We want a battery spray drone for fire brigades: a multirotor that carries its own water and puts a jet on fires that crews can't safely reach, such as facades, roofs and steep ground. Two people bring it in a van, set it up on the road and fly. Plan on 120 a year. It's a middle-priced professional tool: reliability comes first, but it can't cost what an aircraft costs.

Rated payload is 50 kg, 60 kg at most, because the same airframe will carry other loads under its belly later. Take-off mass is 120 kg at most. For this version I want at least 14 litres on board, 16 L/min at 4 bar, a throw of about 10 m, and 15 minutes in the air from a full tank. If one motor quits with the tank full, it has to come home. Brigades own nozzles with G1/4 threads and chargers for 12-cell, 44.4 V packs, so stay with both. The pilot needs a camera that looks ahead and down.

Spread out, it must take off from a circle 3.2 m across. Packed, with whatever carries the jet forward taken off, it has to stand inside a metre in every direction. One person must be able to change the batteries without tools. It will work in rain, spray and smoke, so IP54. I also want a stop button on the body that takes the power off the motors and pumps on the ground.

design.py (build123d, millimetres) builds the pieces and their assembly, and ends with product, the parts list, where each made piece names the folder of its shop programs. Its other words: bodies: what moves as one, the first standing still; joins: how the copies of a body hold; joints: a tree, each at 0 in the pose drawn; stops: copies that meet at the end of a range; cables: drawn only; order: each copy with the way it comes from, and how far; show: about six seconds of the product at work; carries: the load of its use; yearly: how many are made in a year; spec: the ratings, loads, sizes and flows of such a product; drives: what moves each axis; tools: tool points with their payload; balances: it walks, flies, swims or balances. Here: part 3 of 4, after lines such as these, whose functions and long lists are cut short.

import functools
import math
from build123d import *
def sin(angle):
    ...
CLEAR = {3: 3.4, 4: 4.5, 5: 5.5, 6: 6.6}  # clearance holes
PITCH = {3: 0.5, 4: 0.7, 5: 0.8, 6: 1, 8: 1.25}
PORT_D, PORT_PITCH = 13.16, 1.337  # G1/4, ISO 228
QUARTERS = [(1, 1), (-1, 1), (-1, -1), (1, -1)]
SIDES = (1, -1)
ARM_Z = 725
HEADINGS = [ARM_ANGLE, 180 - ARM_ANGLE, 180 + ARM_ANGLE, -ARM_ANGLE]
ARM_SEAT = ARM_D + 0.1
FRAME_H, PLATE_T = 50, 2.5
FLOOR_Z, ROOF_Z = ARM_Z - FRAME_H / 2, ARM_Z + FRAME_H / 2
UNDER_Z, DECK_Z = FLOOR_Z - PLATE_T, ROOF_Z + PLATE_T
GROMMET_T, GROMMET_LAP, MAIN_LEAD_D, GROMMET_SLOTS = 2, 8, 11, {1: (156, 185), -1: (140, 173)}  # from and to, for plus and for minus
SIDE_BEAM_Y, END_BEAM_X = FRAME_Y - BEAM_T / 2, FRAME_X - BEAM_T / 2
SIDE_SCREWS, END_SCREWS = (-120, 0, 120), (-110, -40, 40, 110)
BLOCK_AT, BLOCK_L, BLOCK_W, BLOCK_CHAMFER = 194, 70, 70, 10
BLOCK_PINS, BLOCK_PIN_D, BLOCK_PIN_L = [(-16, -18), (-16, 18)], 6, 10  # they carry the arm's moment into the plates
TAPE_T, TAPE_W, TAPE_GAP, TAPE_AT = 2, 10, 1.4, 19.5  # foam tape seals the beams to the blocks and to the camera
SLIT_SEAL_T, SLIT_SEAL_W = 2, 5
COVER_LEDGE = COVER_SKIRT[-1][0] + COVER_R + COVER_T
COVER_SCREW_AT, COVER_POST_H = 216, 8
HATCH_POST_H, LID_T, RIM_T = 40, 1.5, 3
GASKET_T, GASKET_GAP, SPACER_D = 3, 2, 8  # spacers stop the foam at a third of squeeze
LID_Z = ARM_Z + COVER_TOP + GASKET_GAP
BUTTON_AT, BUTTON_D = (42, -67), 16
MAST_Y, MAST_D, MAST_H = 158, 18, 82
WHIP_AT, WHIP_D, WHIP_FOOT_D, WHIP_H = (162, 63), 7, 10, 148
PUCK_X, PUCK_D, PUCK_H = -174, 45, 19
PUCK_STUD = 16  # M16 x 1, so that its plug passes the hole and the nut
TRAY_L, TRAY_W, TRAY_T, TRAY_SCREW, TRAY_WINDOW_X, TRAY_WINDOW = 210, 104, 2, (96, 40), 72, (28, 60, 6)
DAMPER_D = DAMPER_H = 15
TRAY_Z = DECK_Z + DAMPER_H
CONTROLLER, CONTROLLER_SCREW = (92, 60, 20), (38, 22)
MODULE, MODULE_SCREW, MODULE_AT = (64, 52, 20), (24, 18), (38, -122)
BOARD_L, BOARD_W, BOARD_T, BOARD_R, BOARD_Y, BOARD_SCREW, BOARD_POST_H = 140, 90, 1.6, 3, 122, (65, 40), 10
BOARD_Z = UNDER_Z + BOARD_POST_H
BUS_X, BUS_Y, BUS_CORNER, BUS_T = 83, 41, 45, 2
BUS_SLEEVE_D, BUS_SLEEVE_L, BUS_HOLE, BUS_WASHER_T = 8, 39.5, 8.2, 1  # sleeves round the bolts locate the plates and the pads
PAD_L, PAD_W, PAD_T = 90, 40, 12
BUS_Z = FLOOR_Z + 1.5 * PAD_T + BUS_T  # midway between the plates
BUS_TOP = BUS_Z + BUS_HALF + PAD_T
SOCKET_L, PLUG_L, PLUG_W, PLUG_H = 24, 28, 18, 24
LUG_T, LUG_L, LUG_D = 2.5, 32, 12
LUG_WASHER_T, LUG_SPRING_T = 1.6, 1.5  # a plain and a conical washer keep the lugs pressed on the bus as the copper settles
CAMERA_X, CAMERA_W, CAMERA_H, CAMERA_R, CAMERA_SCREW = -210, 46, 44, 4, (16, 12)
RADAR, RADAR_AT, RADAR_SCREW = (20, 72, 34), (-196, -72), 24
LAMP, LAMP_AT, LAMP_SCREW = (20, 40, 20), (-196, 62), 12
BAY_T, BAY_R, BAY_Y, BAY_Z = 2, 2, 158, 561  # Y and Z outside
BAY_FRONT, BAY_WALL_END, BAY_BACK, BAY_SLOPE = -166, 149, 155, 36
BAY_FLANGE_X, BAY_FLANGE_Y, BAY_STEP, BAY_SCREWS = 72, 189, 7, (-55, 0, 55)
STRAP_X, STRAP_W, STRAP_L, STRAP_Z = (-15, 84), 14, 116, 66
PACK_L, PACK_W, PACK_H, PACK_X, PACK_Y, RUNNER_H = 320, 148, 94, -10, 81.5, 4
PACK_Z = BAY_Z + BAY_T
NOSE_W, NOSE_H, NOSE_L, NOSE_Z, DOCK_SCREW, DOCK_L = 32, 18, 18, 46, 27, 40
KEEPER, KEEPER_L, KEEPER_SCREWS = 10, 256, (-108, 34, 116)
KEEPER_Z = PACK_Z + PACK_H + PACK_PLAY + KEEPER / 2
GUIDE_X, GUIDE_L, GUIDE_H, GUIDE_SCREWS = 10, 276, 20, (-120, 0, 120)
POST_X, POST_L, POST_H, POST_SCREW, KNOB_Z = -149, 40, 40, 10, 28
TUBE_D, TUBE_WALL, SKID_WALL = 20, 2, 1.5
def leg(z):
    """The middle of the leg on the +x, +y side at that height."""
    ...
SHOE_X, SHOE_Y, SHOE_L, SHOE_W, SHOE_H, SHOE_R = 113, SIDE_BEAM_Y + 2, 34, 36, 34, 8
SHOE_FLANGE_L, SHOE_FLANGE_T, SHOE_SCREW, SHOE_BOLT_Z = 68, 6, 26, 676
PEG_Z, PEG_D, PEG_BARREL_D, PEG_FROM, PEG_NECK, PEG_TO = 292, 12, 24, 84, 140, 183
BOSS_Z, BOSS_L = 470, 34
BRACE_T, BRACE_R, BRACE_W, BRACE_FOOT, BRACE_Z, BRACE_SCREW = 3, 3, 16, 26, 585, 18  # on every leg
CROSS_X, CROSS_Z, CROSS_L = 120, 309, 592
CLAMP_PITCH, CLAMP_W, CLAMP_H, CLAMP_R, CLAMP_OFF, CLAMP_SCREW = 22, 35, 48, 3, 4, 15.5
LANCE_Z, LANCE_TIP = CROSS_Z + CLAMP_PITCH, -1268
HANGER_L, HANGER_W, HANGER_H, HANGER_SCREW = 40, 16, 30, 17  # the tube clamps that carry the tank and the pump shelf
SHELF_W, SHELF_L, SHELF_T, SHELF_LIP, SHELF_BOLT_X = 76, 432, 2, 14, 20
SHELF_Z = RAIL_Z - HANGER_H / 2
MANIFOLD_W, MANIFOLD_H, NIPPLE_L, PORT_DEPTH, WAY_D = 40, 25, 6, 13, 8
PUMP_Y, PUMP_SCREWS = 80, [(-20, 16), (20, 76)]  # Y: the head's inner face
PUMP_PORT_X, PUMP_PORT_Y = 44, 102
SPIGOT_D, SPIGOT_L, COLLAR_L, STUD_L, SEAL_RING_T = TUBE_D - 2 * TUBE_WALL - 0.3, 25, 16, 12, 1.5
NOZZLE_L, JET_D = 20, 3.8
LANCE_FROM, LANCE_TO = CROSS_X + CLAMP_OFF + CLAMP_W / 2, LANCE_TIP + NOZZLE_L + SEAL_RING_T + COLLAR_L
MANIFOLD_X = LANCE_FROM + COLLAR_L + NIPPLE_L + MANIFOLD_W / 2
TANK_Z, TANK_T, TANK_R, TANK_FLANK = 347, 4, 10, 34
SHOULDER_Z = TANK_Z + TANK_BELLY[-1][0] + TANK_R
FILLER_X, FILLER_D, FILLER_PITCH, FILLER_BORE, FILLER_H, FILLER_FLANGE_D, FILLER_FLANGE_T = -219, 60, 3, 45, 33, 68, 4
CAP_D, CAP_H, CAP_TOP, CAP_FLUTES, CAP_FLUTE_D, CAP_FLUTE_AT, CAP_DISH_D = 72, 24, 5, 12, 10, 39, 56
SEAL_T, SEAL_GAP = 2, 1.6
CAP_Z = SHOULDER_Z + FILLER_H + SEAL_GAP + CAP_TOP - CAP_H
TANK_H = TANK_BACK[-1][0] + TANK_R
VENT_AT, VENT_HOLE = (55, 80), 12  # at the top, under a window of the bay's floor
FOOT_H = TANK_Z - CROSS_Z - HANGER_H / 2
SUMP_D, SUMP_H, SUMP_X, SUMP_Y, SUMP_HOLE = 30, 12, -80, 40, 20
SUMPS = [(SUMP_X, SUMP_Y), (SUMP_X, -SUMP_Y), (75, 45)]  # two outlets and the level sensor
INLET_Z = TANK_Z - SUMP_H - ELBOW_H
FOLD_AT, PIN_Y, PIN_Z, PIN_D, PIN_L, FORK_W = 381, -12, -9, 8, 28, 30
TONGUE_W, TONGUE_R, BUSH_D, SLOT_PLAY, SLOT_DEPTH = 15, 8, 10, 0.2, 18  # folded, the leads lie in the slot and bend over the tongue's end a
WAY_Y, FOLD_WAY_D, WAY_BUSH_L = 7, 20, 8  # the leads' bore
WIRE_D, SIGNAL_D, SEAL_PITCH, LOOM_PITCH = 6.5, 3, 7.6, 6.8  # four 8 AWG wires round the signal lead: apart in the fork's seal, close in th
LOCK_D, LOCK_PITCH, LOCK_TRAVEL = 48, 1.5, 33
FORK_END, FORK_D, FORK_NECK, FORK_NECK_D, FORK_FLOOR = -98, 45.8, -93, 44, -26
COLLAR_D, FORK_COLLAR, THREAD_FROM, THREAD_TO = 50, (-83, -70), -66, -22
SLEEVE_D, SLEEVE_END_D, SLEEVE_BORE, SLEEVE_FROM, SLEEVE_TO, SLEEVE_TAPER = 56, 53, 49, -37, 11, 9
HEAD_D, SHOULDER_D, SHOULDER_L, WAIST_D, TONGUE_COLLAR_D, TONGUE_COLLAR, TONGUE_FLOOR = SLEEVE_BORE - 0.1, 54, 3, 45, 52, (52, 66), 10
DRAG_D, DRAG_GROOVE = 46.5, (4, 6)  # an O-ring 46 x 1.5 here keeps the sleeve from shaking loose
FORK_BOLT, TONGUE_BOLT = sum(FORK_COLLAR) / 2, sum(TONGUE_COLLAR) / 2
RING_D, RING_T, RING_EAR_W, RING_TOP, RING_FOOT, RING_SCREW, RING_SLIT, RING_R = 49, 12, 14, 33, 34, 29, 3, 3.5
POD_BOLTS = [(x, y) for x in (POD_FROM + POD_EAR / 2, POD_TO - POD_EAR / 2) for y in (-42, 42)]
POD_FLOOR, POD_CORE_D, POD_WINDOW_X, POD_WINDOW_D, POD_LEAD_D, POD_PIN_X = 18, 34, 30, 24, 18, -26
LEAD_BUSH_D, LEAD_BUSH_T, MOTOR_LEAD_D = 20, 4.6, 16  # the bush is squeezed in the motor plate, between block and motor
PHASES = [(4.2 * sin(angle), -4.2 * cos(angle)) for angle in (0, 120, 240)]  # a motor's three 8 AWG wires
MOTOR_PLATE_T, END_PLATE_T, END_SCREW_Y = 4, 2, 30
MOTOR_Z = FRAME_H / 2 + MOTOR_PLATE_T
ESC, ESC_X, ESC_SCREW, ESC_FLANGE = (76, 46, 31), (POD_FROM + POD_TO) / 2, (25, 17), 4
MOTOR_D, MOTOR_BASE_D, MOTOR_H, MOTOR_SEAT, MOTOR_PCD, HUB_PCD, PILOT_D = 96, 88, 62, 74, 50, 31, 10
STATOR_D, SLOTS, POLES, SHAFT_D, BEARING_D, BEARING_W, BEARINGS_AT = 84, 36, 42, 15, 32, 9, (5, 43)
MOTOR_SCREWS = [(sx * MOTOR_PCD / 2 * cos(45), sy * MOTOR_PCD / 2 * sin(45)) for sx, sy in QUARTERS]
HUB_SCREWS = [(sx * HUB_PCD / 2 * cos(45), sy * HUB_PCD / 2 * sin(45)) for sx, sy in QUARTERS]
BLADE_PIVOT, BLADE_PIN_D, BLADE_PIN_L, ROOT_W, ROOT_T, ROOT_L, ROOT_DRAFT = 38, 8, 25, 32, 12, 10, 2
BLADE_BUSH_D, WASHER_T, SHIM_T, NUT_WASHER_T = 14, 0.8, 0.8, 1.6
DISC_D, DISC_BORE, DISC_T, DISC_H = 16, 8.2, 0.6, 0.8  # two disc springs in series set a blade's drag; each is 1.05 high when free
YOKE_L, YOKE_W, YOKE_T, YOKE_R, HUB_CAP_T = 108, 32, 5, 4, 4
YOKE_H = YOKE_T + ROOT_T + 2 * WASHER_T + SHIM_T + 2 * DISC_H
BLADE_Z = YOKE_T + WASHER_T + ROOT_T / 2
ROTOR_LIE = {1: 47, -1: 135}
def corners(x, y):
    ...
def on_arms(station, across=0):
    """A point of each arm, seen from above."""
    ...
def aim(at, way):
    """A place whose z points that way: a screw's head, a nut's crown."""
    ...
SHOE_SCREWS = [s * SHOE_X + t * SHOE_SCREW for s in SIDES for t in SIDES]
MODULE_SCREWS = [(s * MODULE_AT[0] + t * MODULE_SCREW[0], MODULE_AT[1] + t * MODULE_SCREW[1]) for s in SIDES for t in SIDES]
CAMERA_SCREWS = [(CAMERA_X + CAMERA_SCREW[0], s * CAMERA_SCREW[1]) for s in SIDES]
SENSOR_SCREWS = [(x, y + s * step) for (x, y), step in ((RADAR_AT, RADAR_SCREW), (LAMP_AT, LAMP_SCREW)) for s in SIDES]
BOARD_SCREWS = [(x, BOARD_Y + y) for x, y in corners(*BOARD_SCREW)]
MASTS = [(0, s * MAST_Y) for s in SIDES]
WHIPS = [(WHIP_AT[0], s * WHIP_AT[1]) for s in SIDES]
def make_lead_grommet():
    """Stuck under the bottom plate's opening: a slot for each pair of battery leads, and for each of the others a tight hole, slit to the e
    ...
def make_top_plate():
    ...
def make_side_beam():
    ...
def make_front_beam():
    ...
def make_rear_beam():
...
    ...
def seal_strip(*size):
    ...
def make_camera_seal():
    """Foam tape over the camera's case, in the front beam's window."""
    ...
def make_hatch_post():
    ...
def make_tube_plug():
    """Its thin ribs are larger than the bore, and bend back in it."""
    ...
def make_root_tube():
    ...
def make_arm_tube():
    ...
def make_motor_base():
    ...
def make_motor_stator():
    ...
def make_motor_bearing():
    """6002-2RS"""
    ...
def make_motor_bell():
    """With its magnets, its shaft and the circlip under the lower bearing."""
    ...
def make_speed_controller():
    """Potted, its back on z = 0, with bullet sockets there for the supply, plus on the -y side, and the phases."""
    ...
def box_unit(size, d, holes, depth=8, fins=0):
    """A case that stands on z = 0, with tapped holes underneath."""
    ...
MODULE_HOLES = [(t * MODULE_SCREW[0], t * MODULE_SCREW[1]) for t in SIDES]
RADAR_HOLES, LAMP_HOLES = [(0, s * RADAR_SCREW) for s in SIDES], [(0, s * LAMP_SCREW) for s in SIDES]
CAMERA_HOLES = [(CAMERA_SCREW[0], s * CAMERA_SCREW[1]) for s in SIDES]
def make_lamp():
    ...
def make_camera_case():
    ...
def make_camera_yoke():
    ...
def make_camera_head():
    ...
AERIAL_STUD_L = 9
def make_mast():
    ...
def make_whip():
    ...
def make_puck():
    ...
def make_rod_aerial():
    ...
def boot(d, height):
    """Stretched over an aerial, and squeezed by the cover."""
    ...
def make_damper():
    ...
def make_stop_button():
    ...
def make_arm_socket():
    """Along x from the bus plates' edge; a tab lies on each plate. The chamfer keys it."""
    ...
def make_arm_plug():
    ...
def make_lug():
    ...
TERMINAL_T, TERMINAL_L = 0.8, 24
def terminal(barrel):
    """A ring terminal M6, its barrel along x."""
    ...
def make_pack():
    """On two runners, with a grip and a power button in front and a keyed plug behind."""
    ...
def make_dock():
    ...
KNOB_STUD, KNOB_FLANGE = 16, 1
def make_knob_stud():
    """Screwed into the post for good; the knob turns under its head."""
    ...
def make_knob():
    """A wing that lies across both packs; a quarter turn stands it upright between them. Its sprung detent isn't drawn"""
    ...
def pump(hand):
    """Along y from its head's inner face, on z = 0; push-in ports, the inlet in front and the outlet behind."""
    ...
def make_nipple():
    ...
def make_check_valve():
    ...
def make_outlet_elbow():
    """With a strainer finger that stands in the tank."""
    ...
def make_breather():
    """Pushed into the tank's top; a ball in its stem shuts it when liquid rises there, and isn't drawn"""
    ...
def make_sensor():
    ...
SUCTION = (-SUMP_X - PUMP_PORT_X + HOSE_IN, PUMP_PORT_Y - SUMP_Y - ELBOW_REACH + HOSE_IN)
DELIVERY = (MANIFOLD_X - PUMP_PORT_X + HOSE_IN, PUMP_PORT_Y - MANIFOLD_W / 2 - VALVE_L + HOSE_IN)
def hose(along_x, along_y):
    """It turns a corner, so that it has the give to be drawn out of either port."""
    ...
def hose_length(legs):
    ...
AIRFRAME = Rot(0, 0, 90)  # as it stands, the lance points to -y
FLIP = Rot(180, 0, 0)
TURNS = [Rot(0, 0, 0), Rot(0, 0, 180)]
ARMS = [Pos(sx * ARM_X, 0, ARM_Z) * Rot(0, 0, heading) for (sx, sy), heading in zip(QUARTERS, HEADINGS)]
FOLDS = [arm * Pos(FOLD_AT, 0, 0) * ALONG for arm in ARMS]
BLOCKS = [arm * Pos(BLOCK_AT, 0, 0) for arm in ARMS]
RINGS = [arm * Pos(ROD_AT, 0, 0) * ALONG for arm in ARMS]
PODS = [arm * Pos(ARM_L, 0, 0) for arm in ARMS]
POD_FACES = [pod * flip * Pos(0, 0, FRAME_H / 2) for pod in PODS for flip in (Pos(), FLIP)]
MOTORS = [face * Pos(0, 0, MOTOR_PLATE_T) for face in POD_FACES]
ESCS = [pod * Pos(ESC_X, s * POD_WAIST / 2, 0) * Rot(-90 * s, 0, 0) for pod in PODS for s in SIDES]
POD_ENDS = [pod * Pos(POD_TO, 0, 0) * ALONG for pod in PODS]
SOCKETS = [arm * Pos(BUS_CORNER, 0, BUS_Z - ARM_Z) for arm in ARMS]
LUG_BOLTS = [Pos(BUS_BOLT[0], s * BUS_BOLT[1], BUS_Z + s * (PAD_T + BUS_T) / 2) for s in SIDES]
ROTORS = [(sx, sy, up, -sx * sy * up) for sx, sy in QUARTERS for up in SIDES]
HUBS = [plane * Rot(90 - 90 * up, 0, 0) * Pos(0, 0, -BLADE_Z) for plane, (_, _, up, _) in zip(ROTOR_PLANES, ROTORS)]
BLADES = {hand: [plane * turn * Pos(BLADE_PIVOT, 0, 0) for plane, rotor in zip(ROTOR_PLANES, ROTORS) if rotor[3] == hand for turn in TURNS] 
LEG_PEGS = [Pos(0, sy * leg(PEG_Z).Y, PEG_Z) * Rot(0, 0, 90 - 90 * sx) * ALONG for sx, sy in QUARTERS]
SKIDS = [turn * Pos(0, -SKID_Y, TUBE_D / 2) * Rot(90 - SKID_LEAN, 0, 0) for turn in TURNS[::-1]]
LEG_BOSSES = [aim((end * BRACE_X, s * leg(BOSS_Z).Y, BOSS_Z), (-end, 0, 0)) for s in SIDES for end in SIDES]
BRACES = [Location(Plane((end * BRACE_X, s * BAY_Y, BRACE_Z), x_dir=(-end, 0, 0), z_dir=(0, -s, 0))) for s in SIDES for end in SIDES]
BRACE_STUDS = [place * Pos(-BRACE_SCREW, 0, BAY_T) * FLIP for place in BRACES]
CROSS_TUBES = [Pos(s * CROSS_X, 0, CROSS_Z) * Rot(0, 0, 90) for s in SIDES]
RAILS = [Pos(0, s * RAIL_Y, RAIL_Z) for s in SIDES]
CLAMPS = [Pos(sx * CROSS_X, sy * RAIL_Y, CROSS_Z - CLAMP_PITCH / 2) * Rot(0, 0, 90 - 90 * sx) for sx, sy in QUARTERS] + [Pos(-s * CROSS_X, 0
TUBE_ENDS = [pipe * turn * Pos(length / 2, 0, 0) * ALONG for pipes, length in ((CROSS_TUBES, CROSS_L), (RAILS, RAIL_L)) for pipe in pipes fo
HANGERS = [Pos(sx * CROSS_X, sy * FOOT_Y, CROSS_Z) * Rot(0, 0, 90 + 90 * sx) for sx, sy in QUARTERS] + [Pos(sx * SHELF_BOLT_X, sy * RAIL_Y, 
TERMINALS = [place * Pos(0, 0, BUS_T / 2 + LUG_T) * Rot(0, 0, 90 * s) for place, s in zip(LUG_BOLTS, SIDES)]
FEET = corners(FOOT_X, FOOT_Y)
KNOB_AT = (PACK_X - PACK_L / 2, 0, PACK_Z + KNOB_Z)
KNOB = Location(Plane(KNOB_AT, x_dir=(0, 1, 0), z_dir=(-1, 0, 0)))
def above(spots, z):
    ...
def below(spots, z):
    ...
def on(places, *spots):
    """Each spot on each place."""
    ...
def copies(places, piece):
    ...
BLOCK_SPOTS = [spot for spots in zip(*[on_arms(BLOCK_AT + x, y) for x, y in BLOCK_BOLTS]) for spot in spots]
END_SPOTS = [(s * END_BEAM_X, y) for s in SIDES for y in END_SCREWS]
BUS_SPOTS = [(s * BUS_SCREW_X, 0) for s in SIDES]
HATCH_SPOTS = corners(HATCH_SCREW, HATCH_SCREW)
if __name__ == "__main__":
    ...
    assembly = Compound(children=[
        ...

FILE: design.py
        AIRFRAME * Pos(0, 0, UNDER_Z - GROMMET_T) * make_lead_grommet(),  # Lead grommet-1
        AIRFRAME * Pos(0, 0, ROOF_Z) * make_top_plate(),  # Top plate-1
        *copies(on(TURNS, Pos(0, SIDE_BEAM_Y, ARM_Z)), make_side_beam()),  # Side beam
        AIRFRAME * Pos(-END_BEAM_X, 0, ARM_Z) * Rot(0, 0, 90) * make_front_beam(),  # Front beam-1
        AIRFRAME * Pos(END_BEAM_X, 0, ARM_Z) * Rot(0, 0, -90) * make_rear_beam(),  # Rear beam-1
        *copies(below(END_SPOTS, UNDER_Z), button_screw(5, 10)),  # Beam screw
        *copies(above(END_SPOTS + [(x, s * SIDE_BEAM_Y) for s in SIDES for x in SIDE_SCREWS], DECK_Z), button_screw(5, 10)),  # Deck screw
        *copies(BLOCKS, make_arm_block()),  # Arm block
        *copies(on(BLOCKS, *[Pos(TAPE_AT, s * (BLOCK_W + TAPE_T) / 2) for s in SIDES]), seal_strip(TAPE_W, TAPE_T, FRAME_H)),  # Beam seal
        *copies(on(BLOCKS, Pos(TAPE_AT + SLIT_SEAL_W / 2, (BLOCK_W + ARM_SEAT) / 4)), seal_strip(SLIT_SEAL_W, (BLOCK_W - ARM_SEAT) / 2, SLIT_SEAL_T)),  # Slit seal
        *copies(above(BLOCK_SPOTS, DECK_Z), cap_screw(5, 65)),  # Block bolt
        *copies(below(BLOCK_SPOTS, UNDER_Z), lock_nut(5)),  # Block nut
        *copies(on(BLOCKS, *above(BLOCK_PINS, UNDER_Z - ARM_Z), *below(BLOCK_PINS, DECK_Z - ARM_Z)), dowel(BLOCK_PIN_D, BLOCK_PIN_L)),  # Block pin
        AIRFRAME * Pos(0, 0, ARM_Z) * make_cover(),  # Cover-1
        AIRFRAME * Pos(0, 0, DECK_Z) * make_cover_gasket(),  # Cover gasket-1
        *copies(above(on_arms(COVER_SCREW_AT), ROOF_Z), ring(4, 7.1, 0, COVER_POST_H)),  # Cover post
        *copies(above(on_arms(COVER_SCREW_AT), ARM_Z + COVER_LEDGE), button_screw(4, 10)),  # Cover screw
        *copies(above(HATCH_SPOTS, DECK_Z), make_hatch_post()),  # Hatch post
        *copies(below(HATCH_SPOTS, ROOF_Z), button_screw(4, 10)),  # Hatch post screw
        AIRFRAME * Pos(0, 0, LID_Z - (GASKET_GAP + GASKET_T) / 2) * make_hatch_gasket(),  # Hatch gasket-1
        *copies(below(HATCH_SPOTS, LID_Z), ring(CLEAR[4], SPACER_D, 0, GASKET_GAP)),  # Hatch spacer
        AIRFRAME * Pos(0, 0, LID_Z) * make_hatch_lid(),  # Hatch lid-1
        AIRFRAME * Pos(0, 0, LID_Z + LID_T) * make_hatch_rim(),  # Hatch rim-1
        *copies(above(HATCH_SPOTS, LID_Z + LID_T + RIM_T), button_screw(4, 16)),  # Hatch screw
        AIRFRAME * Pos(*BUTTON_AT, LID_Z + LID_T) * make_stop_button(),  # Stop button-1
        AIRFRAME * Pos(*BUTTON_AT, LID_Z) * FLIP * nut(BUTTON_D, 18, 3),  # Stop button nut-1
        *copies(above(MASTS, DECK_Z), make_mast()),  # Satellite mast
        *copies(above(WHIPS, DECK_Z), make_whip()),  # Whip aerial
        AIRFRAME * Pos(PUCK_X, 0, DECK_Z) * make_puck(),  # Compass-1
        *copies(above(MASTS, DECK_Z), boot(MAST_D, 17)),  # Mast sleeve
        *copies(above(WHIPS, DECK_Z), boot(WHIP_FOOT_D, 20)),  # Whip sleeve
        AIRFRAME * Pos(PUCK_X, 0, DECK_Z) * boot(PUCK_D, 21),  # Compass sleeve-1
        *copies(below(MASTS + WHIPS, ROOF_Z), nut(6, 10, 3)),  # Aerial nut
        AIRFRAME * Pos(PUCK_X, 0, ROOF_Z) * FLIP * nut(PUCK_STUD, 18, 3),  # Compass nut-1
        *copies(above(corners(*TRAY_SCREW), DECK_Z), make_damper()),  # Damper
        *copies(below(corners(*TRAY_SCREW), ROOF_Z), button_screw(4, 6)),  # Damper screw
        AIRFRAME * Pos(0, 0, TRAY_Z) * make_avionics_tray(),  # Avionics tray-1
        *copies(above(corners(*TRAY_SCREW), TRAY_Z + TRAY_T), button_screw(4, 6)),  # Tray screw
        AIRFRAME * Pos(0, 0, TRAY_Z + TRAY_T) * box_unit(CONTROLLER, 3, corners(*CONTROLLER_SCREW), fins=9),  # Flight controller-1
        *copies(below(corners(*CONTROLLER_SCREW), TRAY_Z), button_screw(3, 8)),  # Controller screw
        AIRFRAME * Pos(*MODULE_AT, FLOOR_Z) * box_unit(MODULE, 3, MODULE_HOLES, fins=7),  # Radio-1
        AIRFRAME * Pos(-MODULE_AT[0], MODULE_AT[1], FLOOR_Z) * box_unit(MODULE, 3, MODULE_HOLES),  # Satellite receiver-1
        *copies(below(MODULE_SCREWS, UNDER_Z), button_screw(3, 8)),  # Module screw
        *copies(above(BOARD_SCREWS, UNDER_Z), ring(3, 4.2, 0, BOARD_POST_H)),  # Board post
        AIRFRAME * Pos(0, BOARD_Y, BOARD_Z) * make_hub_board(),  # Hub board-1
        *copies(above(BOARD_SCREWS, BOARD_Z + BOARD_T), button_screw(3, 6)),  # Board screw
        *copies([Pos(0, 0, FLOOR_Z + k * (PAD_T + BUS_T)) for k in range(3)], make_bus_pad()),  # Bus pad
        *copies(on([Pos(0, 0, BUS_Z), Pos(0, 0, BUS_Z) * FLIP], Pos(0, 0, PAD_T / 2)), make_bus_plate()),  # Bus plate
        *copies(above(BUS_SPOTS, FLOOR_Z), ring(4.3, BUS_SLEEVE_D, 0, BUS_SLEEVE_L)),  # Bus sleeve
        *copies(above(BUS_SPOTS, BUS_TOP), ring(4.3, 12, 0, BUS_WASHER_T)),  # Bus washer
        *copies(above(BUS_SPOTS, BUS_TOP + BUS_WASHER_T), ring(4.3, 9, 0, BUS_WASHER_T)),  # Bus spring washer
        *copies(above(BUS_SPOTS, BUS_TOP + 2 * BUS_WASHER_T), cap_screw(4, 55)),  # Bus bolt
        *copies(below(BUS_SPOTS, UNDER_Z), lock_nut(4)),  # Bus nut
        *copies(SOCKETS, make_arm_socket()),  # Arm socket
        *copies(on(SOCKETS, Pos(SOCKET_L, 0, 0)), make_arm_plug()),  # Arm plug
        *copies(on(LUG_BOLTS, Pos(0, 0, BUS_T / 2), FLIP * Pos(0, 0, BUS_T / 2)), make_lug()),  # Lug
        AIRFRAME * TERMINALS[0] * terminal(8),  # Fused terminal-1
        AIRFRAME * TERMINALS[1] * terminal(5),  # Ring terminal-1
        *copies(on(TERMINALS, Pos(0, 0, TERMINAL_T)), ring(6.4, 12, 0, LUG_WASHER_T)),  # Lug washer
        *copies(on(TERMINALS, Pos(0, 0, TERMINAL_T + LUG_WASHER_T)), cap_screw(6, 20)),  # Lug bolt
        *copies(on(LUG_BOLTS, FLIP * Pos(0, 0, BUS_T / 2 + LUG_T)), ring(6.4, 14, 0, LUG_SPRING_T)),  # Lug spring washer
        *copies(on(LUG_BOLTS, FLIP * Pos(0, 0, BUS_T / 2 + LUG_T + LUG_SPRING_T)), lock_nut(6)),  # Lug nut
        AIRFRAME * Pos(CAMERA_X, 0, FLOOR_Z) * make_camera_case(),  # Camera case-1
        AIRFRAME * Pos(CAMERA_X, 0, FLOOR_Z) * make_camera_yoke(),  # Camera yoke-1
        AIRFRAME * Pos(CAMERA_X, 0, ARM_Z) * make_camera_head(),  # Camera head-1
        AIRFRAME * Pos(-END_BEAM_X, 0, FLOOR_Z) * make_camera_seal(),  # Camera seal-1
        *copies(below(CAMERA_SCREWS, UNDER_Z), button_screw(3, 6)),  # Camera screw
        AIRFRAME * Pos(*RADAR_AT, UNDER_Z) * FLIP * box_unit(RADAR, 3, RADAR_HOLES),  # Radar-1
        AIRFRAME * Pos(*LAMP_AT, UNDER_Z) * FLIP * make_lamp(),  # Headlamp-1
        *copies(above(SENSOR_SCREWS, FLOOR_Z), button_screw(3, 8)),  # Sensor screw
        AIRFRAME * Pos(0, 0, BAY_Z) * make_battery_bay(),  # Battery bay-1
        *copies([Pos(x, s * BAY_Y, BAY_Z + STRAP_Z) * Rot(-90 * s, 0, 0) for s in SIDES for x in STRAP_X], make_bay_strap()),  # Bay strap
        *copies(below([(x, s * SIDE_BEAM_Y) for s in SIDES for x in BAY_SCREWS], UNDER_Z - BAY_T), button_screw(5, 12)),  # Bay screw
        *copies(BRACE_STUDS, make_clinch_stud()),  # Clinch stud
        *copies([Pos(0, s * (BAY_Y - BAY_T - KEEPER / 2), KEEPER_Z) for s in SIDES], make_pack_keeper()),  # Pack keeper
        *copies([aim((x, s * BAY_Y, KEEPER_Z), (0, s, 0)) for s in SIDES for x in KEEPER_SCREWS], button_screw(4, 10)),  # Keeper screw
        AIRFRAME * Pos(POST_X, 0, PACK_Z) * make_knob_post(),  # Knob post-1
        *copies(below(POST_SCREWS, BAY_Z), button_screw(5, 12)),  # Post screw
        AIRFRAME * Pos(GUIDE_X, 0, PACK_Z) * make_pack_guide(),  # Pack guide-1
        *copies(below(GUIDE_SPOTS, BAY_Z), button_screw(5, 16)),  # Guide screw
        *copies([Pos(BAY_BACK, s * PACK_Y, DOCK_Z) for s in SIDES], make_dock()),  # Battery dock
        *copies([aim((BAY_BACK - BAY_T, y, DOCK_Z), (-1, 0, 0)) for y in DOCK_SCREWS], button_screw(4, 10)),  # Dock screw

        *copies([Pos(PACK_X, s * PACK_Y, PACK_Z) for s in SIDES], make_pack()),  # Battery
        AIRFRAME * KNOB * make_knob_stud(),  # Knob stud-1
        AIRFRAME * KNOB * make_knob(),  # Battery knob-1
        *copies(SKIDS, make_skid()),  # Skid
        *copies(LEG_PEGS, make_rail_peg()),  # Rail peg
        *copies(LEG_BOSSES, make_brace_boss()),  # Brace boss
        *copies(on(TURNS, Pos(SHOE_X, SHOE_Y, UNDER_Z)), make_leg_socket_right()),  # Right leg socket
        *copies(on(TURNS, Pos(-SHOE_X, SHOE_Y, UNDER_Z)), make_leg_socket_left()),  # Left leg socket
        *copies([aim((sx * leg(SHOE_BOLT_Z).X, sy * (SHOE_Y + SHOE_W / 2), SHOE_BOLT_Z), (0, sy, 0)) for sx, sy in QUARTERS], button_screw(5, 35)),  # Leg bolt
        *copies(below([(x, s * SIDE_BEAM_Y) for s in SIDES for x in SHOE_SCREWS], UNDER_Z - SHOE_FLANGE_T), cap_screw(5, 16)),  # Socket screw
        *copies(BRACES[::3], make_brace_right()),  # Right brace
        *copies(BRACES[1:3], make_brace_left()),  # Left brace
        *copies(on(BRACE_STUDS, Pos(0, 0, BAY_T + BRACE_T)), lock_nut(5)),  # Stud nut
        *copies(on(LEG_BOSSES, Pos(0, 0, BOSS_L)), cap_screw(5, 45)),  # Brace bolt
        *copies(on(LEG_BOSSES, FLIP * Pos(0, 0, BRACE_T)), lock_nut(5)),  # Brace nut
        *copies(CROSS_TUBES, make_cross_tube()),  # Cross tube
        *copies(above(corners(CROSS_X, leg(PEG_Z).Y), CROSS_Z + TUBE_D / 2), cap_screw(6, 35)),  # Peg screw
        *copies(RAILS, make_rail()),  # Rail
        *copies(HANGERS, make_tube_clamp()),  # Tube clamp
        *copies(TUBE_ENDS[:4], make_end_plug()),  # End plug
        *copies(TUBE_ENDS[4:], make_tube_plug()),  # Tube plug
        *copies(CLAMPS, make_cross_clamp()),  # Cross clamp
        *copies(on(CLAMPS, Pos(CLAMP_SCREW, CLAMP_SCREW, CLAMP_H / 2)), cap_screw(5, 45)),  # Clamp screw
        AIRFRAME * Pos(0, 0, SHELF_Z) * make_pump_shelf(),  # Pump shelf-1
        *copies(below(SHELF_BOLTS, SHELF_Z - SHELF_T), cap_screw(6, 40)),  # Shelf bolt
        *copies(above(SHELF_BOLTS, SHELF_Z + HANGER_H), lock_nut(6)),  # Shelf nut
        AIRFRAME * Pos(MANIFOLD_X, 0, LANCE_Z) * make_manifold(),  # Manifold-1
        AIRFRAME * aim((LANCE_FROM + COLLAR_L, 0, LANCE_Z), (1, 0, 0)) * make_nipple(),  # Lance nipple-1
        *copies([aim((MANIFOLD_X, s * MANIFOLD_W / 2, LANCE_Z), (0, s, 0)) for s in SIDES], make_check_valve()),  # Check valve
        AIRFRAME * aim((MANIFOLD_X + MANIFOLD_W / 2, 0, LANCE_Z), (1, 0, 0)) * make_sensor(),  # Pressure sensor-1
        AIRFRAME * Pos(0, PUMP_Y, SHELF_Z) * pump(1),  # Right pump-1
        AIRFRAME * Pos(0, -PUMP_Y, SHELF_Z) * pump(-1),  # Left pump-1
        *copies(below(SHELF_PUMP_SCREWS, SHELF_Z - SHELF_T), button_screw(5, 12)),  # Pump screw
        *copies([Pos(MANIFOLD_X, s * PUMP_PORT_Y, LANCE_Z) * Rot(90 - 90 * s, 0, 180) for s in SIDES], hose(*DELIVERY)),  # Delivery hose
        *copies([Pos(SUMP_X, s * PUMP_PORT_Y, INLET_Z) * Rot(90 + 90 * s, 0, 0) for s in SIDES], hose(*SUCTION)),  # Suction hose
        AIRFRAME * Pos(LANCE_MIDDLE, 0, LANCE_Z) * make_lance(),  # Lance-1
        *copies([aim((LANCE_TO, 0, LANCE_Z), (-1, 0, 0)), aim((LANCE_FROM, 0, LANCE_Z), (1, 0, 0))], make_lance_end()),  # Lance end
        AIRFRAME * aim((LANCE_TIP + NOZZLE_L, 0, LANCE_Z), (1, 0, 0)) * ring(13.3, 18, 0, SEAL_RING_T),  # Nozzle seal-1
        AIRFRAME * aim((LANCE_TIP + NOZZLE_L, 0, LANCE_Z), (1, 0, 0)) * make_nozzle(),  # Nozzle-1
        AIRFRAME * Pos(0, 0, TANK_Z) * make_tank(),  # Tank-1
        AIRFRAME * Pos(FILLER_X, 0, SHOULDER_Z) * make_filler_neck(),  # Filler neck-1
        AIRFRAME * Pos(FILLER_X, 0, SHOULDER_Z + FILLER_H + SEAL_GAP - SEAL_T) * make_cap_seal(),  # Cap seal-1
        AIRFRAME * Pos(*VENT_AT, TANK_Z + TANK_H) * make_breather(),  # Breather-1
        AIRFRAME * Pos(FILLER_X, 0, CAP_Z) * make_tank_cap(),  # Tank cap-1
        *copies(above(FEET, TANK_Z - FOOT_H), make_tank_foot()),  # Tank foot
        *copies(below(FEET, TANK_Z - FOOT_H), ring(6, INSERT_D, -INSERT_L, 0)),  # Foot insert
        *copies(below(FEET, CROSS_Z - HANGER_H / 2), cap_screw(6, 40)),  # Tank screw
        *copies(above(SUMPS, TANK_Z - SUMP_H), make_sump()),  # Sump
        *copies([Pos(SUMP_X, s * SUMP_Y, TANK_Z - SUMP_H) * Rot(0, 0, 90 * s) * FLIP for s in SIDES], make_outlet_elbow()),  # Outlet elbow
        AIRFRAME * Pos(*SUMPS[2], TANK_Z - SUMP_H) * FLIP * make_sensor(),  # Level sensor-1
        *copies(ARMS, make_root_tube()),  # Root tube
        *copies(RINGS, make_aerial_clamp()),  # Aerial clamp
        *copies(on(RINGS, aim((RING_EAR_W / 2, RING_SCREW, 0), (1, 0, 0))), cap_screw(3, 14)),  # Aerial clamp screw
        *copies(on(RINGS, aim((0, -RING_FOOT, 0), (0, -1, 0))), make_rod_aerial()),  # Rod aerial
        *copies(FOLDS, make_fold_fork()),  # Fold fork
        *copies(on(FOLDS, Pos(0, WAY_Y, FORK_FLOOR)), make_fold_seal()),  # Fold seal
        *copies(on(FOLDS, Pos(0, WAY_Y, 0)), make_fold_cable_bush()),  # Fold cable bush
        *copies(FOLDS, make_sleeve_stop()),  # Sleeve stop
        *copies(on(FOLDS, aim((0, COLLAR_D / 2, FORK_BOLT), (0, 1, 0))), button_screw(5, 60)),  # Fork bolt
        *copies(on(FOLDS, aim((0, -COLLAR_D / 2, FORK_BOLT), (0, -1, 0))), lock_nut(5)),  # Fork nut
        *copies(on(FOLDS, aim((-PIN_L / 2, PIN_Y, PIN_Z), (1, 0, 0))), dowel(PIN_D, PIN_L)),  # Fold pin
        *copies(FOLDS, make_lock_sleeve()),  # Lock sleeve
        *copies(FOLDS, make_fold_tongue()),  # Fold tongue
        *copies(on(FOLDS, Pos(0, 0, sum(DRAG_GROOVE) / 2)), o_ring(46, 1.5)),  # Sleeve ring
        *copies(on(FOLDS, aim((-TONGUE_W / 2, PIN_Y, PIN_Z), (1, 0, 0))), ring(PIN_D + 0.04, BUSH_D, 0, TONGUE_W)),  # Fold bush
        *copies(on(FOLDS, *[aim((0, s * TONGUE_COLLAR_D / 2, TONGUE_BOLT), (0, s, 0)) for s in SIDES]), button_screw(5, 8)),  # Tongue bolt
        *copies(ARMS, make_arm_tube()),  # Arm tube
        *copies(PODS, make_pod_block()),  # Pod block
        *copies(on(PODS, Pos(POD_PIN_X, 0, FRAME_H / 2)), sunk_screw(50)),  # Pod screw
        *copies(ESCS, make_speed_controller()),  # Speed controller
        *copies(on(ESCS, *[Pos(t * ESC_SCREW[0], t * ESC_SCREW[1], ESC_FLANGE) for t in SIDES]), cap_screw(3, 10)),  # Speed controller screw
        *copies(POD_FACES, make_motor_plate()),  # Motor plate
        *copies(on(POD_FACES, Pos(POD_WINDOW_X, 0, (MOTOR_PLATE_T - LEAD_BUSH_T) / 2)), lead_seal(LEAD_BUSH_D + 0.3, LEAD_BUSH_T, [(WIRE_D, PHASES)])),  # Motor cable bush
        *copies(on(POD_FACES, *below(MOTOR_SCREWS, 0)), sunk_screw(12)),  # Motor screw
        *copies(on(PODS, *above(POD_BOLTS, MOTOR_Z)), cap_screw(5, 65)),  # Pod bolt
        *copies(on(PODS, *below(POD_BOLTS, -MOTOR_Z)), lock_nut(5)),  # Pod nut
        *copies(POD_ENDS, make_pod_end_plate()),  # Pod end plate
        *copies(on(POD_ENDS, *[Pos(s * END_SCREW_Y, 0, END_PLATE_T) for s in SIDES]), button_screw(4, 10)),  # End plate screw
        *copies(MOTORS, make_motor_base()),  # Motor base
        *copies(MOTORS, make_motor_stator()),  # Motor stator
        *copies(on(MOTORS, *[Pos(0, 0, z) for z in BEARINGS_AT]), make_motor_bearing()),  # Motor bearing
        *copies(on(HUBS, Pos(0, 0, -MOTOR_SEAT)), make_motor_bell()),  # Motor bell
        *copies(HUBS, make_propeller_yoke()),  # Propeller yoke
        *copies(on(HUBS, Pos(0, 0, YOKE_H)), make_propeller_cap()),  # Propeller cap
        *copies(on(HUBS, *above(HUB_SCREWS, YOKE_H + HUB_CAP_T)), cap_screw(4, 35)),  # Hub screw
        *copies(on(HUBS, *above(BLADE_PINS, YOKE_H + HUB_CAP_T - BLADE_PIN_L)), make_blade_pin()),  # Blade pin
        *copies(on(HUBS, *below(BLADE_PINS, 0)), ring(6.4, 12, 0, NUT_WASHER_T)),  # Blade nut washer
        *copies(on(HUBS, *below(BLADE_PINS, -NUT_WASHER_T)), lock_nut(6)),  # Blade nut
        *copies(on(HUBS, *[Pos(x, y, z) for x, y in BLADE_PINS for z in (YOKE_T, BLADE_Z + ROOT_T / 2)]), ring(8.4, 20, 0, WASHER_T)),  # Blade washer
        *copies(on(HUBS, *above(BLADE_PINS, YOKE_H - 2 * DISC_H - SHIM_T)), ring(8.2, 18, 0, SHIM_T)),  # Blade shim
        *copies(on(HUBS, *above(BLADE_PINS, YOKE_H - 2 * DISC_H), *below(BLADE_PINS, YOKE_H)), make_blade_spring()),  # Blade spring
        *copies(on(HUBS, *above(BLADE_PINS, BLADE_Z)), ring(BLADE_PIN_D + 0.05, BLADE_BUSH_D, -ROOT_T / 2, ROOT_T / 2)),  # Blade bush
        *copies(BLADES[1], make_blade_ccw()),  # CCW blade
        *copies(BLADES[-1], make_blade_cw()),  # CW blade
    ])


# ---------------------------------------------------------------- product
def made(name, material, finish, **more):
    return {"folder": name, "material": material, "finish": finish, **more}


def bought(name, material, finish, grams, *threads, **more):
    return {"bought": name, "material": material, "finish": finish, "grams": grams, **({"threads": list(threads)} if threads else {}), **more}


def thread(male, d, start, end, pitch=None):
    return {"male": male, "d": d, "pitch": pitch or PITCH[d], "from": list(start), "to": list(end)}


def tapped(d, holes, depth, z=0):
    return [thread(False, d, (x, y, z), (x, y, z + depth)) for x, y in holes]


def port(male, z0, z1):
    return thread(male, PORT_D, (0, 0, z0), (0, 0, z1), PORT_PITCH)


def some(name, count, lot=0):
    """The names of one lot of copies."""
    return [f"{name}-{count * lot + k + 1}" for k in range(count)]


def along(place, x=0, y=0, z=0):
    """A direction of a place, in the airframe's axes."""
    return (place * Pos(x, y, z)).position - place.position


def world(vector):
    return [round(v, 6) for v in (AIRFRAME * Pos(vector)).position]


def point(place, x=0, y=0, z=0):
    return world((place * Pos(x, y, z)).position)


def put(names, direction=None, travel=30, path=None):
    step = {"put": [names] if isinstance(names, str) else names}
    if path:
        return {**step, "path": [world(move) for move in path]}
    return {**step, "from": world(direction), "travel": travel} if direction is not None else step


def joint(name, kind, parent, child, at, axis, **more):
    return {"name": name, "type": kind, "on": parent, "moves": child, "at": world(at), "axis": world(axis), **more}


def built(name, steps, direction=None, travel=30, **more):
    """A group that is built aside, and then put in."""
    return [{"group": name, "steps": steps}, put("@" + name, direction, travel, **more)]


ALU, HARD_ALU, SHEET, ACETAL, EPDM = "aluminium 6061-T6", "aluminium 7075-T6", "aluminium 5052-H32", "acetal (POM)", "rubber EPDM"
STEEL, PHENOLIC = "structural steel S355", "phenolic laminate"
BLACK, GREY, ORANGE = "black anodised", "#77797c anodised", "#f07d28 plastic"
MOTOR = "brushless outrunner motor 8430, 100 rpm/V, 12S 44.4 V, 90 A steady, 150 A and 6 kW peak"
CAMERA = "pan and tilt camera, 2 megapixels, 12 V 4 W, direct gimbal motors with angle sensors"
BUTTON = "sealed push button 16 mm, latching, with guard ring, two normally open contacts 3 A"
COMPASS = "compass and satellite sensor puck, 5 V 0.5 W, M16 x 1 stud with nut"
LATCH = "quarter-turn stop lock with double wing 38, sprung detent every 90 degrees, M6 stud"
BLADE = "folding propeller blade 41 in, carbon-filled nylon with moulded-in stainless bush 8, sold in balanced pairs of either sense"
TAPE = "closed-cell foam sealing tape, self-adhesive, "
PUMP = "brushless diaphragm pump with driver, 48 V 120 W, 8 L/min, 6 bar, push-in ports 10 mm, "
CARBON = "carbon fibre tube 40 x 36, cut and drilled, "
HOSE = "polyurethane hose 10 x 7, "
AERIAL_STUD = thread(True, 6, (0, 0, 0), (0, 0, -AERIAL_STUD_L))
FITTING_STUD = port(True, 0, -STUD_L)
STANDARD = {
    "ISO7380 M3x6": ["Board screw", "Camera screw"],
    "ISO7380 M3x8": ["Controller screw", "Module screw", "Sensor screw"],
    "ISO4762 M3x10": ["Speed controller screw"],
    "ISO4762 M3x14": ["Aerial clamp screw"],
    "ISO7380 M4x6": ["Damper screw", "Tray screw"],
    "ISO7380 M4x10": ["Cover screw", "Hatch post screw", "Keeper screw", "Dock screw", "End plate screw"],
    "ISO7380 M4x16": ["Hatch screw"],
    "ISO4762 M4x55": ["Bus bolt"],
    "ISO4762 M4x35": ["Hub screw"],
    "ISO7380 M5x8": ["Tongue bolt"],
    "ISO7380 M5x10": ["Beam screw", "Deck screw"],
    "ISO7380 M5x12": ["Bay screw", "Post screw", "Pump screw"],
    "ISO7380 M5x16": ["Guide screw"],
    "ISO7380 M5x35": ["Leg bolt"],
    "ISO4762 M5x65": ["Block bolt", "Pod bolt"],
    "ISO4762 M5x16": ["Socket screw"],
    "ISO4762 M5x45": ["Brace bolt", "Clamp screw"],
    "ISO10642 M5x12": ["Motor screw"],
    "ISO10642 M5x50": ["Pod screw"],
    "ISO7380 M5x60": ["Fork bolt"],
    "ISO4762 M6x20": ["Lug bolt"],
    "ISO4762 M6x35": ["Peg screw"],
    "ISO4762 M6x40": ["Tank screw", "Shelf bolt"],
    "ISO10511 M4": ["Bus nut"],
    "ISO10511 M5": ["Block nut", "Brace nut", "Stud nut", "Pod nut", "Fork nut"],
    "ISO10511 M6": ["Lug nut", "Blade nut", "Shelf nut"],
    "ISO4035 M6": ["Aerial nut"],
    "ISO7089 M6": ["Blade nut washer", "Lug washer"],
    "ISO2338 6x10": ["Block pin"],
    "STUD M5x15": ["Clinch stud"],
    "STANDOFF M3x10": ["Board post"],
    "STANDOFF M4x8": ["Cover post"],
    "INSERT M6x10": ["Foot insert"],
}
PIECES = {
    "Bottom plate": made("bottom_plate", ALU, BLACK),
    "Lead grommet": made("lead_grommet", EPDM, "black rubber"),
    "Top plate": made("top_plate", ALU, BLACK),
    "Side beam": made("side_beam", ALU, BLACK),
    "Front beam": made("front_beam", ALU, BLACK),
    "Rear beam": made("rear_beam", ALU, BLACK),
    "Arm block": made("arm_block", ALU, BLACK),
    "Cover": made("cover", "ASA", ORANGE),
    "Hatch gasket": made("hatch_gasket", "foam", "black rubber"),
    "Hatch lid": made("hatch_lid", ALU, GREY),
    "Hatch rim": made("hatch_rim", ALU, BLACK),
    "Avionics tray": made("avionics_tray", ALU, BLACK),
    "Hub board": made("hub_board", "FR4", "green"),
    "Bus pad": made("bus_pad", PHENOLIC, "#6b4226 plastic"),
    "Bus plate": made("bus_plate", "copper", "tin"),
    "Battery bay": made("battery_bay", SHEET, "black paint"),
    "Bay strap": made("bay_strap", SHEET, "black paint"),
    "Pack keeper": made("pack_keeper", ACETAL, "black plastic"),
    "Pack guide": made("pack_guide", ACETAL, "black plastic"),
    "Knob post": made("knob_post", ALU, BLACK),
    "Skid": made("skid", STEEL, "black paint"),
    "Rail peg": made("rail_peg", STEEL, "black paint"),
    "Brace boss": made("brace_boss", STEEL, "black paint"),
    "Right leg socket": made("leg_socket_right", ALU, BLACK),
    "Left leg socket": made("leg_socket_left", ALU, BLACK),
    "Right brace": made("brace_right", SHEET, BLACK),
    "Left brace": made("brace_left", SHEET, BLACK),
    "Cross tube": made("cross_tube", ALU, BLACK),
    "Rail": made("rail", ALU, BLACK),
    "Tube clamp": made("tube_clamp", ALU, BLACK),
    "End plug": made("end_plug", ALU, BLACK),
    "Cross clamp": made("cross_clamp", ALU, BLACK),
    "Pump shelf": made("pump_shelf", SHEET, BLACK),
    "Manifold": made("manifold", ALU, BLACK, threads=[thread(False, PORT_D, out * MANIFOLD_W / 2, out * (MANIFOLD_W / 2 - PORT_DEPTH), PORT_PITCH) for out in MANIFOLD_PORTS]),
    "Lance": made("lance", ALU, BLACK),
    "Lance end": made("lance_end", ALU, BLACK, threads=[port(False, COLLAR_L, COLLAR_L - PORT_DEPTH)]),
    "Nozzle": made("nozzle", ALU, BLACK, threads=[port(True, 2, STUD_L)]),
    "Tank": made("tank", "HDPE", "white plastic"),
    "Filler neck": made("filler_neck", "HDPE", "white plastic", threads=[thread(True, FILLER_D, (0, 0, FILLER_H), (0, 0, FILLER_FLANGE_T + 8), FILLER_PITCH)]),
    "Cap seal": made("cap_seal", EPDM, "black rubber"),
    "Tank cap": made("tank_cap", "HDPE", ORANGE, threads=[thread(False, FILLER_D, (0, 0, 0), (0, 0, CAP_H - CAP_TOP - CAP_RELIEF_L), FILLER_PITCH)]),
    "Tank foot": made("tank_foot", "HDPE", "white plastic"),
    "Sump": made("sump", "HDPE", "white plastic"),
    "Aerial clamp": made("aerial_clamp", ALU, BLACK),
    "Fold fork": made("fold_fork", HARD_ALU, BLACK, threads=[thread(True, LOCK_D, (0, 0, THREAD_FROM), (0, 0, THREAD_TO), LOCK_PITCH)]),
    "Lock sleeve": made("lock_sleeve", HARD_ALU, BLACK, threads=[thread(False, LOCK_D, (0, 0, SLEEVE_FROM), (0, 0, THREAD_TO), LOCK_PITCH)]),
    "Sleeve stop": made("sleeve_stop", ALU, BLACK),
    "Fold tongue": made("fold_tongue", HARD_ALU, BLACK),
    "Pod block": made("pod_block", ALU, GREY),
    "Motor plate": made("motor_plate", ALU, GREY),
    "Pod end plate": made("pod_end_plate", ALU, GREY),
    "Propeller yoke": made("propeller_yoke", HARD_ALU, GREY),
    "Propeller cap": made("propeller_cap", HARD_ALU, GREY),
    "CCW blade": bought(BLADE, "PA66-CF30", "#66686b plastic", 165),
    "CW blade": bought(BLADE, "PA66-CF30", "#66686b plastic", 165),
    "Blade bush": bought(BLADE, "stainless steel 304", "stainless steel", 9.8),
    "Root tube": bought(CARBON + "196 long", "carbon fibre", "#2a2a2c plastic", 72),
    "Arm tube": bought(CARBON + "521 long", "carbon fibre", "#2a2a2c plastic", 194),
    "Fold bush": bought("wrapped composite bush 8 x 10 x 15", "mild steel strip with sintered bronze and PTFE lining", "tin-plated steel", 3.2),
    "Fold cable bush": bought("nylon cable bush for a 20 mm hole, 8 long, bore 17.8, rounded lips", "PA6", "black plastic", 0.5),
    "Fold seal": bought("multi-hole sealing insert 20 x 8, for four leads of 6.5 and one of 3", EPDM, "black rubber", 1.6),
    "Motor cable bush": bought("multi-hole sealing insert 20 x 4.6, for three leads of 6.5", EPDM, "black rubber", 1.1),
    "Motor base": bought(MOTOR, "aluminium", GREY, 170, *tapped(5, MOTOR_SCREWS, 9)),
    "Motor stator": bought(MOTOR, "copper", "copper", 520),
    "Motor bearing": bought(MOTOR, "steel", "steel", 30),
    "Motor bell": bought(MOTOR, "steel", "aluminium", 380, *tapped(4, HUB_SCREWS, -13, MOTOR_SEAT)),
    "Speed controller": bought("potted brushless motor speed controller, 12S to 14S, 120 A, 150 A peak, with telemetry and 6 mm bullet sockets", "aluminium", "#a4a6a9 anodised", 190),
    "Blade pin": bought("shoulder screw 8 x 25, M6, ISO 7379, 12.9", "alloy steel 12.9", "blackened steel", 17.1, thread(True, 6, (0, 0, -2.6), (0, 0, -11))),
    "Blade washer": bought("ptfe washer M8, 8.4 x 20 x 0.8", "ptfe", "white plastic", 0.45),
    "Blade shim": bought("shim washer 8.2 x 18 x 0.8, stainless", "stainless steel 304", "stainless steel", 1.3),
    "Blade spring": bought("disc spring DIN 2093 B, 16 x 8.2 x 0.6, stainless", "stainless spring steel 301", "stainless steel", 0.7),
    "Fold pin": bought("hardened dowel pin 8 m6 x 28, stainless C1, ISO 8734", "stainless steel 420", "stainless steel", 10.8),
    "Beam seal": bought(TAPE + "10 x 2, 50 long", "foam", "black rubber", 0.15),
    "Slit seal": bought("rubber sealing strip 5 x 2, 15 long", EPDM, "black rubber", 0.2),
    "Camera seal": bought(TAPE + "10 x 2, 134 long", "foam", "black rubber", 0.4),
    "Cover gasket": bought(TAPE + "6 x 7.5, 1400 long", "foam", "black rubber", 9),
    "Bus sleeve": bought("insulating spacer sleeve 4.3 x 8 x 39.5", "PA66", "white plastic", 1.6),
    "Bus washer": bought("large or penny washer ISO7093 M4, 12 x 1, zinc steel", "mild steel", "zinc steel", 0.8),
    "Bus spring washer": bought("conical spring washer DIN 6796 M4, 9 x 1", "spring steel", "zinc steel", 0.4),  # drawn pressed flat
    "Lug spring washer": bought("conical spring washer DIN 6796 M6, 14 x 1.5", "spring steel", "zinc steel", 1.4),  # drawn pressed flat
    "Sleeve ring": {"bought": "ORING 46x1.5", "material": EPDM, "finish": "black rubber"},
    "Lance nipple": bought("double nipple G1/4, bore 8, with EPDM sealing rings", "stainless steel 316", "stainless steel", 25, FITTING_STUD, port(True, NIPPLE_L, NIPPLE_L + STUD_L)),
    "Nozzle seal": bought("flat sealing ring for G1/4, 13.3 x 18 x 1.5, nylon", "PA6", "black plastic", 0.2),
    "Breather": bought("push-in tank breather with float ball, for a 12 mm hole, 25 L/min", EPDM, "black rubber", 2.5),
    "Hatch spacer": bought("nylon spacer 4.5 x 8 x 2", "PA6", "black plastic", 0.1),
    "Mast sleeve": bought("rubber sleeve 17.5 x 21 x 17", EPDM, "black rubber", 1.8),
    "Whip sleeve": bought("rubber sleeve 9.5 x 13 x 20", EPDM, "black rubber", 1.2),
    "Compass sleeve": bought("rubber sleeve 44.5 x 48 x 21", EPDM, "black rubber", 5.3),
    "Fused terminal": bought("ring terminal M6 with in-line fuse 15 A 58 V", "copper", "red plastic", 4),
    "Ring terminal": bought("crimp ring terminal M6, 1.5-2.5 mm2", "copper", "blue plastic", 1.7),
    "Hatch post": bought("hexagon spacer M4 x 40, tapped at both ends", "brass", "brass", 12.8, *tapped(4, [(0, 0)], 10), *tapped(4, [(0, 0)], -10, HATCH_POST_H)),
    "Damper": bought("silicone gel mount 15 x 15 M4, two tapped holes, 1.5 N/mm", "silicone", "black rubber", 7, *tapped(4, [(0, 0)], 5), *tapped(4, [(0, 0)], -5, DAMPER_H)),
    "Stop button": bought(BUTTON, "stainless steel 304", "black plastic", 16, thread(True, BUTTON_D, (0, 0, 0), (0, 0, -12), 1)),
    "Stop button nut": bought(BUTTON, "brass", "nickel", 2.4, thread(False, BUTTON_D, (0, 0, 0), (0, 0, 3), 1)),
    "Satellite mast": bought("RTK satellite helix aerial with MMCX lead, M6 stud", "glass fibre", "black plastic", 28, AERIAL_STUD),
    "Whip aerial": bought("2.4 GHz whip aerial with MMCX lead, M6 stud", "TPU", "black plastic", 14, AERIAL_STUD),
    "Rod aerial": bought("video link rod aerial with MMCX lead, M6 stud", "glass fibre", "black plastic", 30, AERIAL_STUD),
    "Compass": bought(COMPASS, "ABS", "black plastic", 35, thread(True, PUCK_STUD, (0, 0, 0), (0, 0, -AERIAL_STUD_L), 1)),
    "Compass nut": bought(COMPASS, "brass", "nickel", 2.4, thread(False, PUCK_STUD, (0, 0, 0), (0, 0, 3), 1)),
    "Flight controller": bought("flight controller with inertial sensors and barometer, two 5 V inputs, 4 W", "aluminium", BLACK, 150, *tapped(3, corners(*CONTROLLER_SCREW), 8)),
    "Radio": bought("radio and video link module, 12 V 8 W", "aluminium", BLACK, 90, *tapped(3, MODULE_HOLES, 8)),
    "Satellite receiver": bought("dual RTK satellite receiver module, 5 V 2 W", "aluminium", BLACK, 70, *tapped(3, MODULE_HOLES, 8)),
    "Radar": bought("obstacle radar sensor, 1 to 25 m, 12 V 3 W", "PC", "black plastic", 80, *tapped(3, RADAR_HOLES, 8)),
    "Headlamp": bought("sealed LED headlamp, 12 V 6 W", "aluminium", BLACK, 35, *tapped(3, LAMP_HOLES, 8)),
    "Camera case": bought(CAMERA, "aluminium", "dark grey paint", 50, *tapped(3, CAMERA_HOLES, 5.5)),
    "Camera yoke": bought(CAMERA, "aluminium", BLACK, 20),
    "Camera head": bought(CAMERA, "aluminium", "black plastic", 25),
    "Arm socket": bought("keyed power socket with latch, 2 poles 200 A, 300 A peak, and signal pins, solder tabs", "PA6", "yellow plastic", 22),
    "Arm plug": bought("keyed power plug with latch, 2 poles 200 A, 300 A peak, and signal pins", "PA6", "yellow plastic", 24),
    "Lug": bought("cable lug 50 mm2, M6, narrow palm", "copper", "tin", 16),
    "Battery dock": bought("anti-spark battery socket, 2 floating poles 400 A, 600 A peak, and 4 signal pins, keyed", "PA6", "black plastic", 95, *[thread(False, 4, (0, s * DOCK_SCREW, 0), (11, s * DOCK_SCREW, 0)) for s in SIDES]),
    "Battery": bought("smart lithium battery pack 12S 44.4 V 46 Ah in a hard case, with fuse, solid-state main switch, power button, shut-off input, CAN gauge and keyed plug", "ABS", "#2c2c2e plastic", 10500),
    "Knob stud": bought(LATCH, "stainless steel 304", "stainless steel", 9, thread(True, 6, (0, 0, -KNOB_FLANGE), (0, 0, -KNOB_FLANGE - KNOB_STUD))),
    "Battery knob": bought(LATCH, "zinc", "#f07d28 paint", 28),
    "Tube plug": bought("tube end plug or cap, plug for tube dia. 20 x 1-2", "polyethylene", "black plastic", 1.5, flexible=True),
    "Right pump": bought(PUMP + "right-hand head", "PP", "black plastic", 620, *tapped(5, PUMP_SCREWS, 11)),
    "Left pump": bought(PUMP + "left-hand head", "PP", "black plastic", 620, *tapped(5, [(x, -y) for x, y in PUMP_SCREWS], 11)),
    "Check valve": bought("check valve G1/4, opens at 0.3 bar, push-in 10 mm, with EPDM sealing ring", "acetal", "black plastic", 18, FITTING_STUD),
    "Outlet elbow": bought("swivelling push-in elbow G1/4, 10 mm, with strainer and EPDM sealing ring", "acetal", "black plastic", 20, FITTING_STUD),
    "Pressure sensor": bought("pressure sensor G1/4, 0 to 10 bar, 5 V, with EPDM sealing ring", "stainless steel 316", "black plastic", 30, FITTING_STUD),
    "Level sensor": bought("hydrostatic level sensor G1/4, 5 V, with EPDM sealing ring", "stainless steel 316", "black plastic", 30, FITTING_STUD),
    "Delivery hose": bought(HOSE + f"{hose_length(DELIVERY)} long", "TPU", "black plastic", 10, flexible=True),
    "Suction hose": bought(HOSE + f"{hose_length(SUCTION)} long", "TPU", "black plastic", 4, flexible=True),
    **{name: {"bought": size, **({"material": "stainless steel 304", "finish": "stainless steel"} if size.startswith("ISO") else {})} for size, names in STANDARD.items() for name in names},
}

FROM_ABOVE, FROM_BELOW, FROM_FRONT, FROM_BEHIND = (0, 0, 1), (0, 0, -1), (-1, 0, 0), (1, 0, 0)
SOCKET_NAMES = ["Right leg socket-1", "Left leg socket-1", "Right leg socket-2", "Left leg socket-2"]
SKID_NAMES, BRACE_NAMES = some("Skid", 2), [[f"Right brace-{n}", f"Left brace-{n}"] for n in (1, 2)]
PUMP_NAMES = ["Right pump-1", "Left pump-1"]
SLEEVE_OPEN = 360 * LOCK_TRAVEL / LOCK_PITCH
# 0.095 N m an ampere. A rotor hovers 120 kg on 7.6 N m at 2960 rpm; at 12.3 N m and 3700 rpm the eight lift 192 kgf.
ROTOR_RATED, ROTOR_PEAK, ROTOR_SPEED = 8, 14, 24000  # 4000 rpm
PARK_TURN = 3  # a lower rotor stands across its arm, its blades folded inward, before the arm is let down


def blade_names(r):
    hand = ROTORS[r][3]
    return some("CCW blade" if hand > 0 else "CW blade", 2, [rotor[3] for rotor in ROTORS[:r]].count(hand))


def motor_names(r):
    return [f"Motor base-{r + 1}", f"Motor stator-{r + 1}", *some("Motor bearing", 2, r), f"Motor bell-{r + 1}"]

def parked(r):
    """A rotor turned across its arm, with both blades folded toward the body."""
    sx, sy, up, hand = ROTORS[r]
    lie = ROTOR_LIE[hand] - HEADINGS[r // 2]
    turn = lie % 180
    turn = (90 - turn) + (PARK_TURN * hand if up < 0 else 0)
    first = 1 if sin(lie + turn) > 0 else -1
    return {f"rotor {r + 1}": turn, f"blade {2 * r + 1}": first * 90, f"blade {2 * r + 2}": -first * 90}


BODIES = {"frame": [], "camera yoke": ["Camera yoke-1"], "camera head": ["Camera head-1"], "cap": ["Tank cap-1", "Cap seal-1"], "knob": ["Battery knob-1"], "pack 1": ["Battery-1"], "pack 2": ["Battery-2"]}
JOINTS = [
    joint("camera pan", "hinge", "frame", "camera yoke", (CAMERA_X, 0, ARM_Z), (0, 0, 1), range=[-45, 45]),
    joint("camera tilt", "hinge", "camera yoke", "camera head", (CAMERA_X, 0, ARM_Z), (0, 1, 0), range=[-60, 30]),
    joint("cap", "screw", "frame", "cap", (FILLER_X, 0, CAP_Z), (0, 0, 1), pitch=FILLER_PITCH, range=[0, 2160], comes_out=True),
    joint("knob", "hinge", "frame", "knob", KNOB_AT, (-1, 0, 0), holds_by=["Knob stud-1", "Battery knob-1"]),
    *[joint(f"pack {k}", "slide", "frame", f"pack {k}", (PACK_X, s * PACK_Y, PACK_Z), (-1, 0, 0), range=[0, PACK_L + NOSE_L], comes_out=True, after={"knob": 90}, holds_by=["Battery knob-1", f"Battery-{k}"])
      for k, s in enumerate(SIDES, 1)],
]
STOPS = [{"joint": f"pack {k}", "at": 0, "between": [f"Battery-{k}", "Battery bay-1"]} for k in (1, 2)]
DRIVES = [{"joint": "camera pan", "by": ["Camera case-1", "Camera yoke-1"], "rated": 0.02, "peak": 0.05, "speed": 90},
          {"joint": "camera tilt", "by": ["Camera yoke-1", "Camera head-1"], "rated": 0.02, "peak": 0.05, "speed": 90}]
# Screws in tapped holes are set with thread locker, and all through bolts have lock nuts.
JOINS = [
    ["Lead grommet-1", "Bottom plate-1", "glue"],
    ["Cover gasket-1", "Top plate-1", "glue"],
    ["Camera seal-1", "Camera case-1", "glue"],
    *[[name, "Top plate-1", "press"] for name in some("Cover post", 4)],
    *[[name, "Bottom plate-1", "press"] for name in some("Board post", 4)],
    *[[name, "Battery bay-1", "press"] for name in some("Clinch stud", 4)],
    *[[sleeve, name, "press"] for sleeve, name in zip([*some("Mast sleeve", 2), *some("Whip sleeve", 2), "Compass sleeve-1"], [*some("Satellite mast", 2), *some("Whip aerial", 2), "Compass-1"])],
    *[[name, skid, "weld"] for side, skid in enumerate(SKID_NAMES) for name in some("Brace boss", 2, side)],
    *[[name, "Battery bay-1", "weld"] for name in some("Bay strap", 4)],  # spot welds
    *[[name, "Tank-1", "weld"] for name in ["Filler neck-1", *some("Tank foot", 4), *some("Sump", 3)]],  # the feet on a hot plate, the others spun in
    *[[name, "Lance-1", "glue"] for name in some("Lance end", 2)],
    *[[plug, pipe, "glue"] for k, pipe in enumerate(some("Cross tube", 2)) for plug in some("End plug", 2, k)],
    *[[plug, pipe, "press"] for k, pipe in enumerate(some("Rail", 2)) for plug in some("Tube plug", 2, k)],
    *[[clamp, name, "clamp"] for clamp, pipe in (("Cross clamp-5", "Cross tube-2"), ("Cross clamp-6", "Cross tube-1")) for name in (pipe, "Lance-1")],
    # The hoses are held by the toothed collets of push-in ports
    *[[f"{hose}-{k}", end, "press"] for k, name in enumerate(PUMP_NAMES, 1) for hose, other in (("Delivery hose", "Check valve"), ("Suction hose", "Outlet elbow")) for end in (name, f"{other}-{k}")],
]
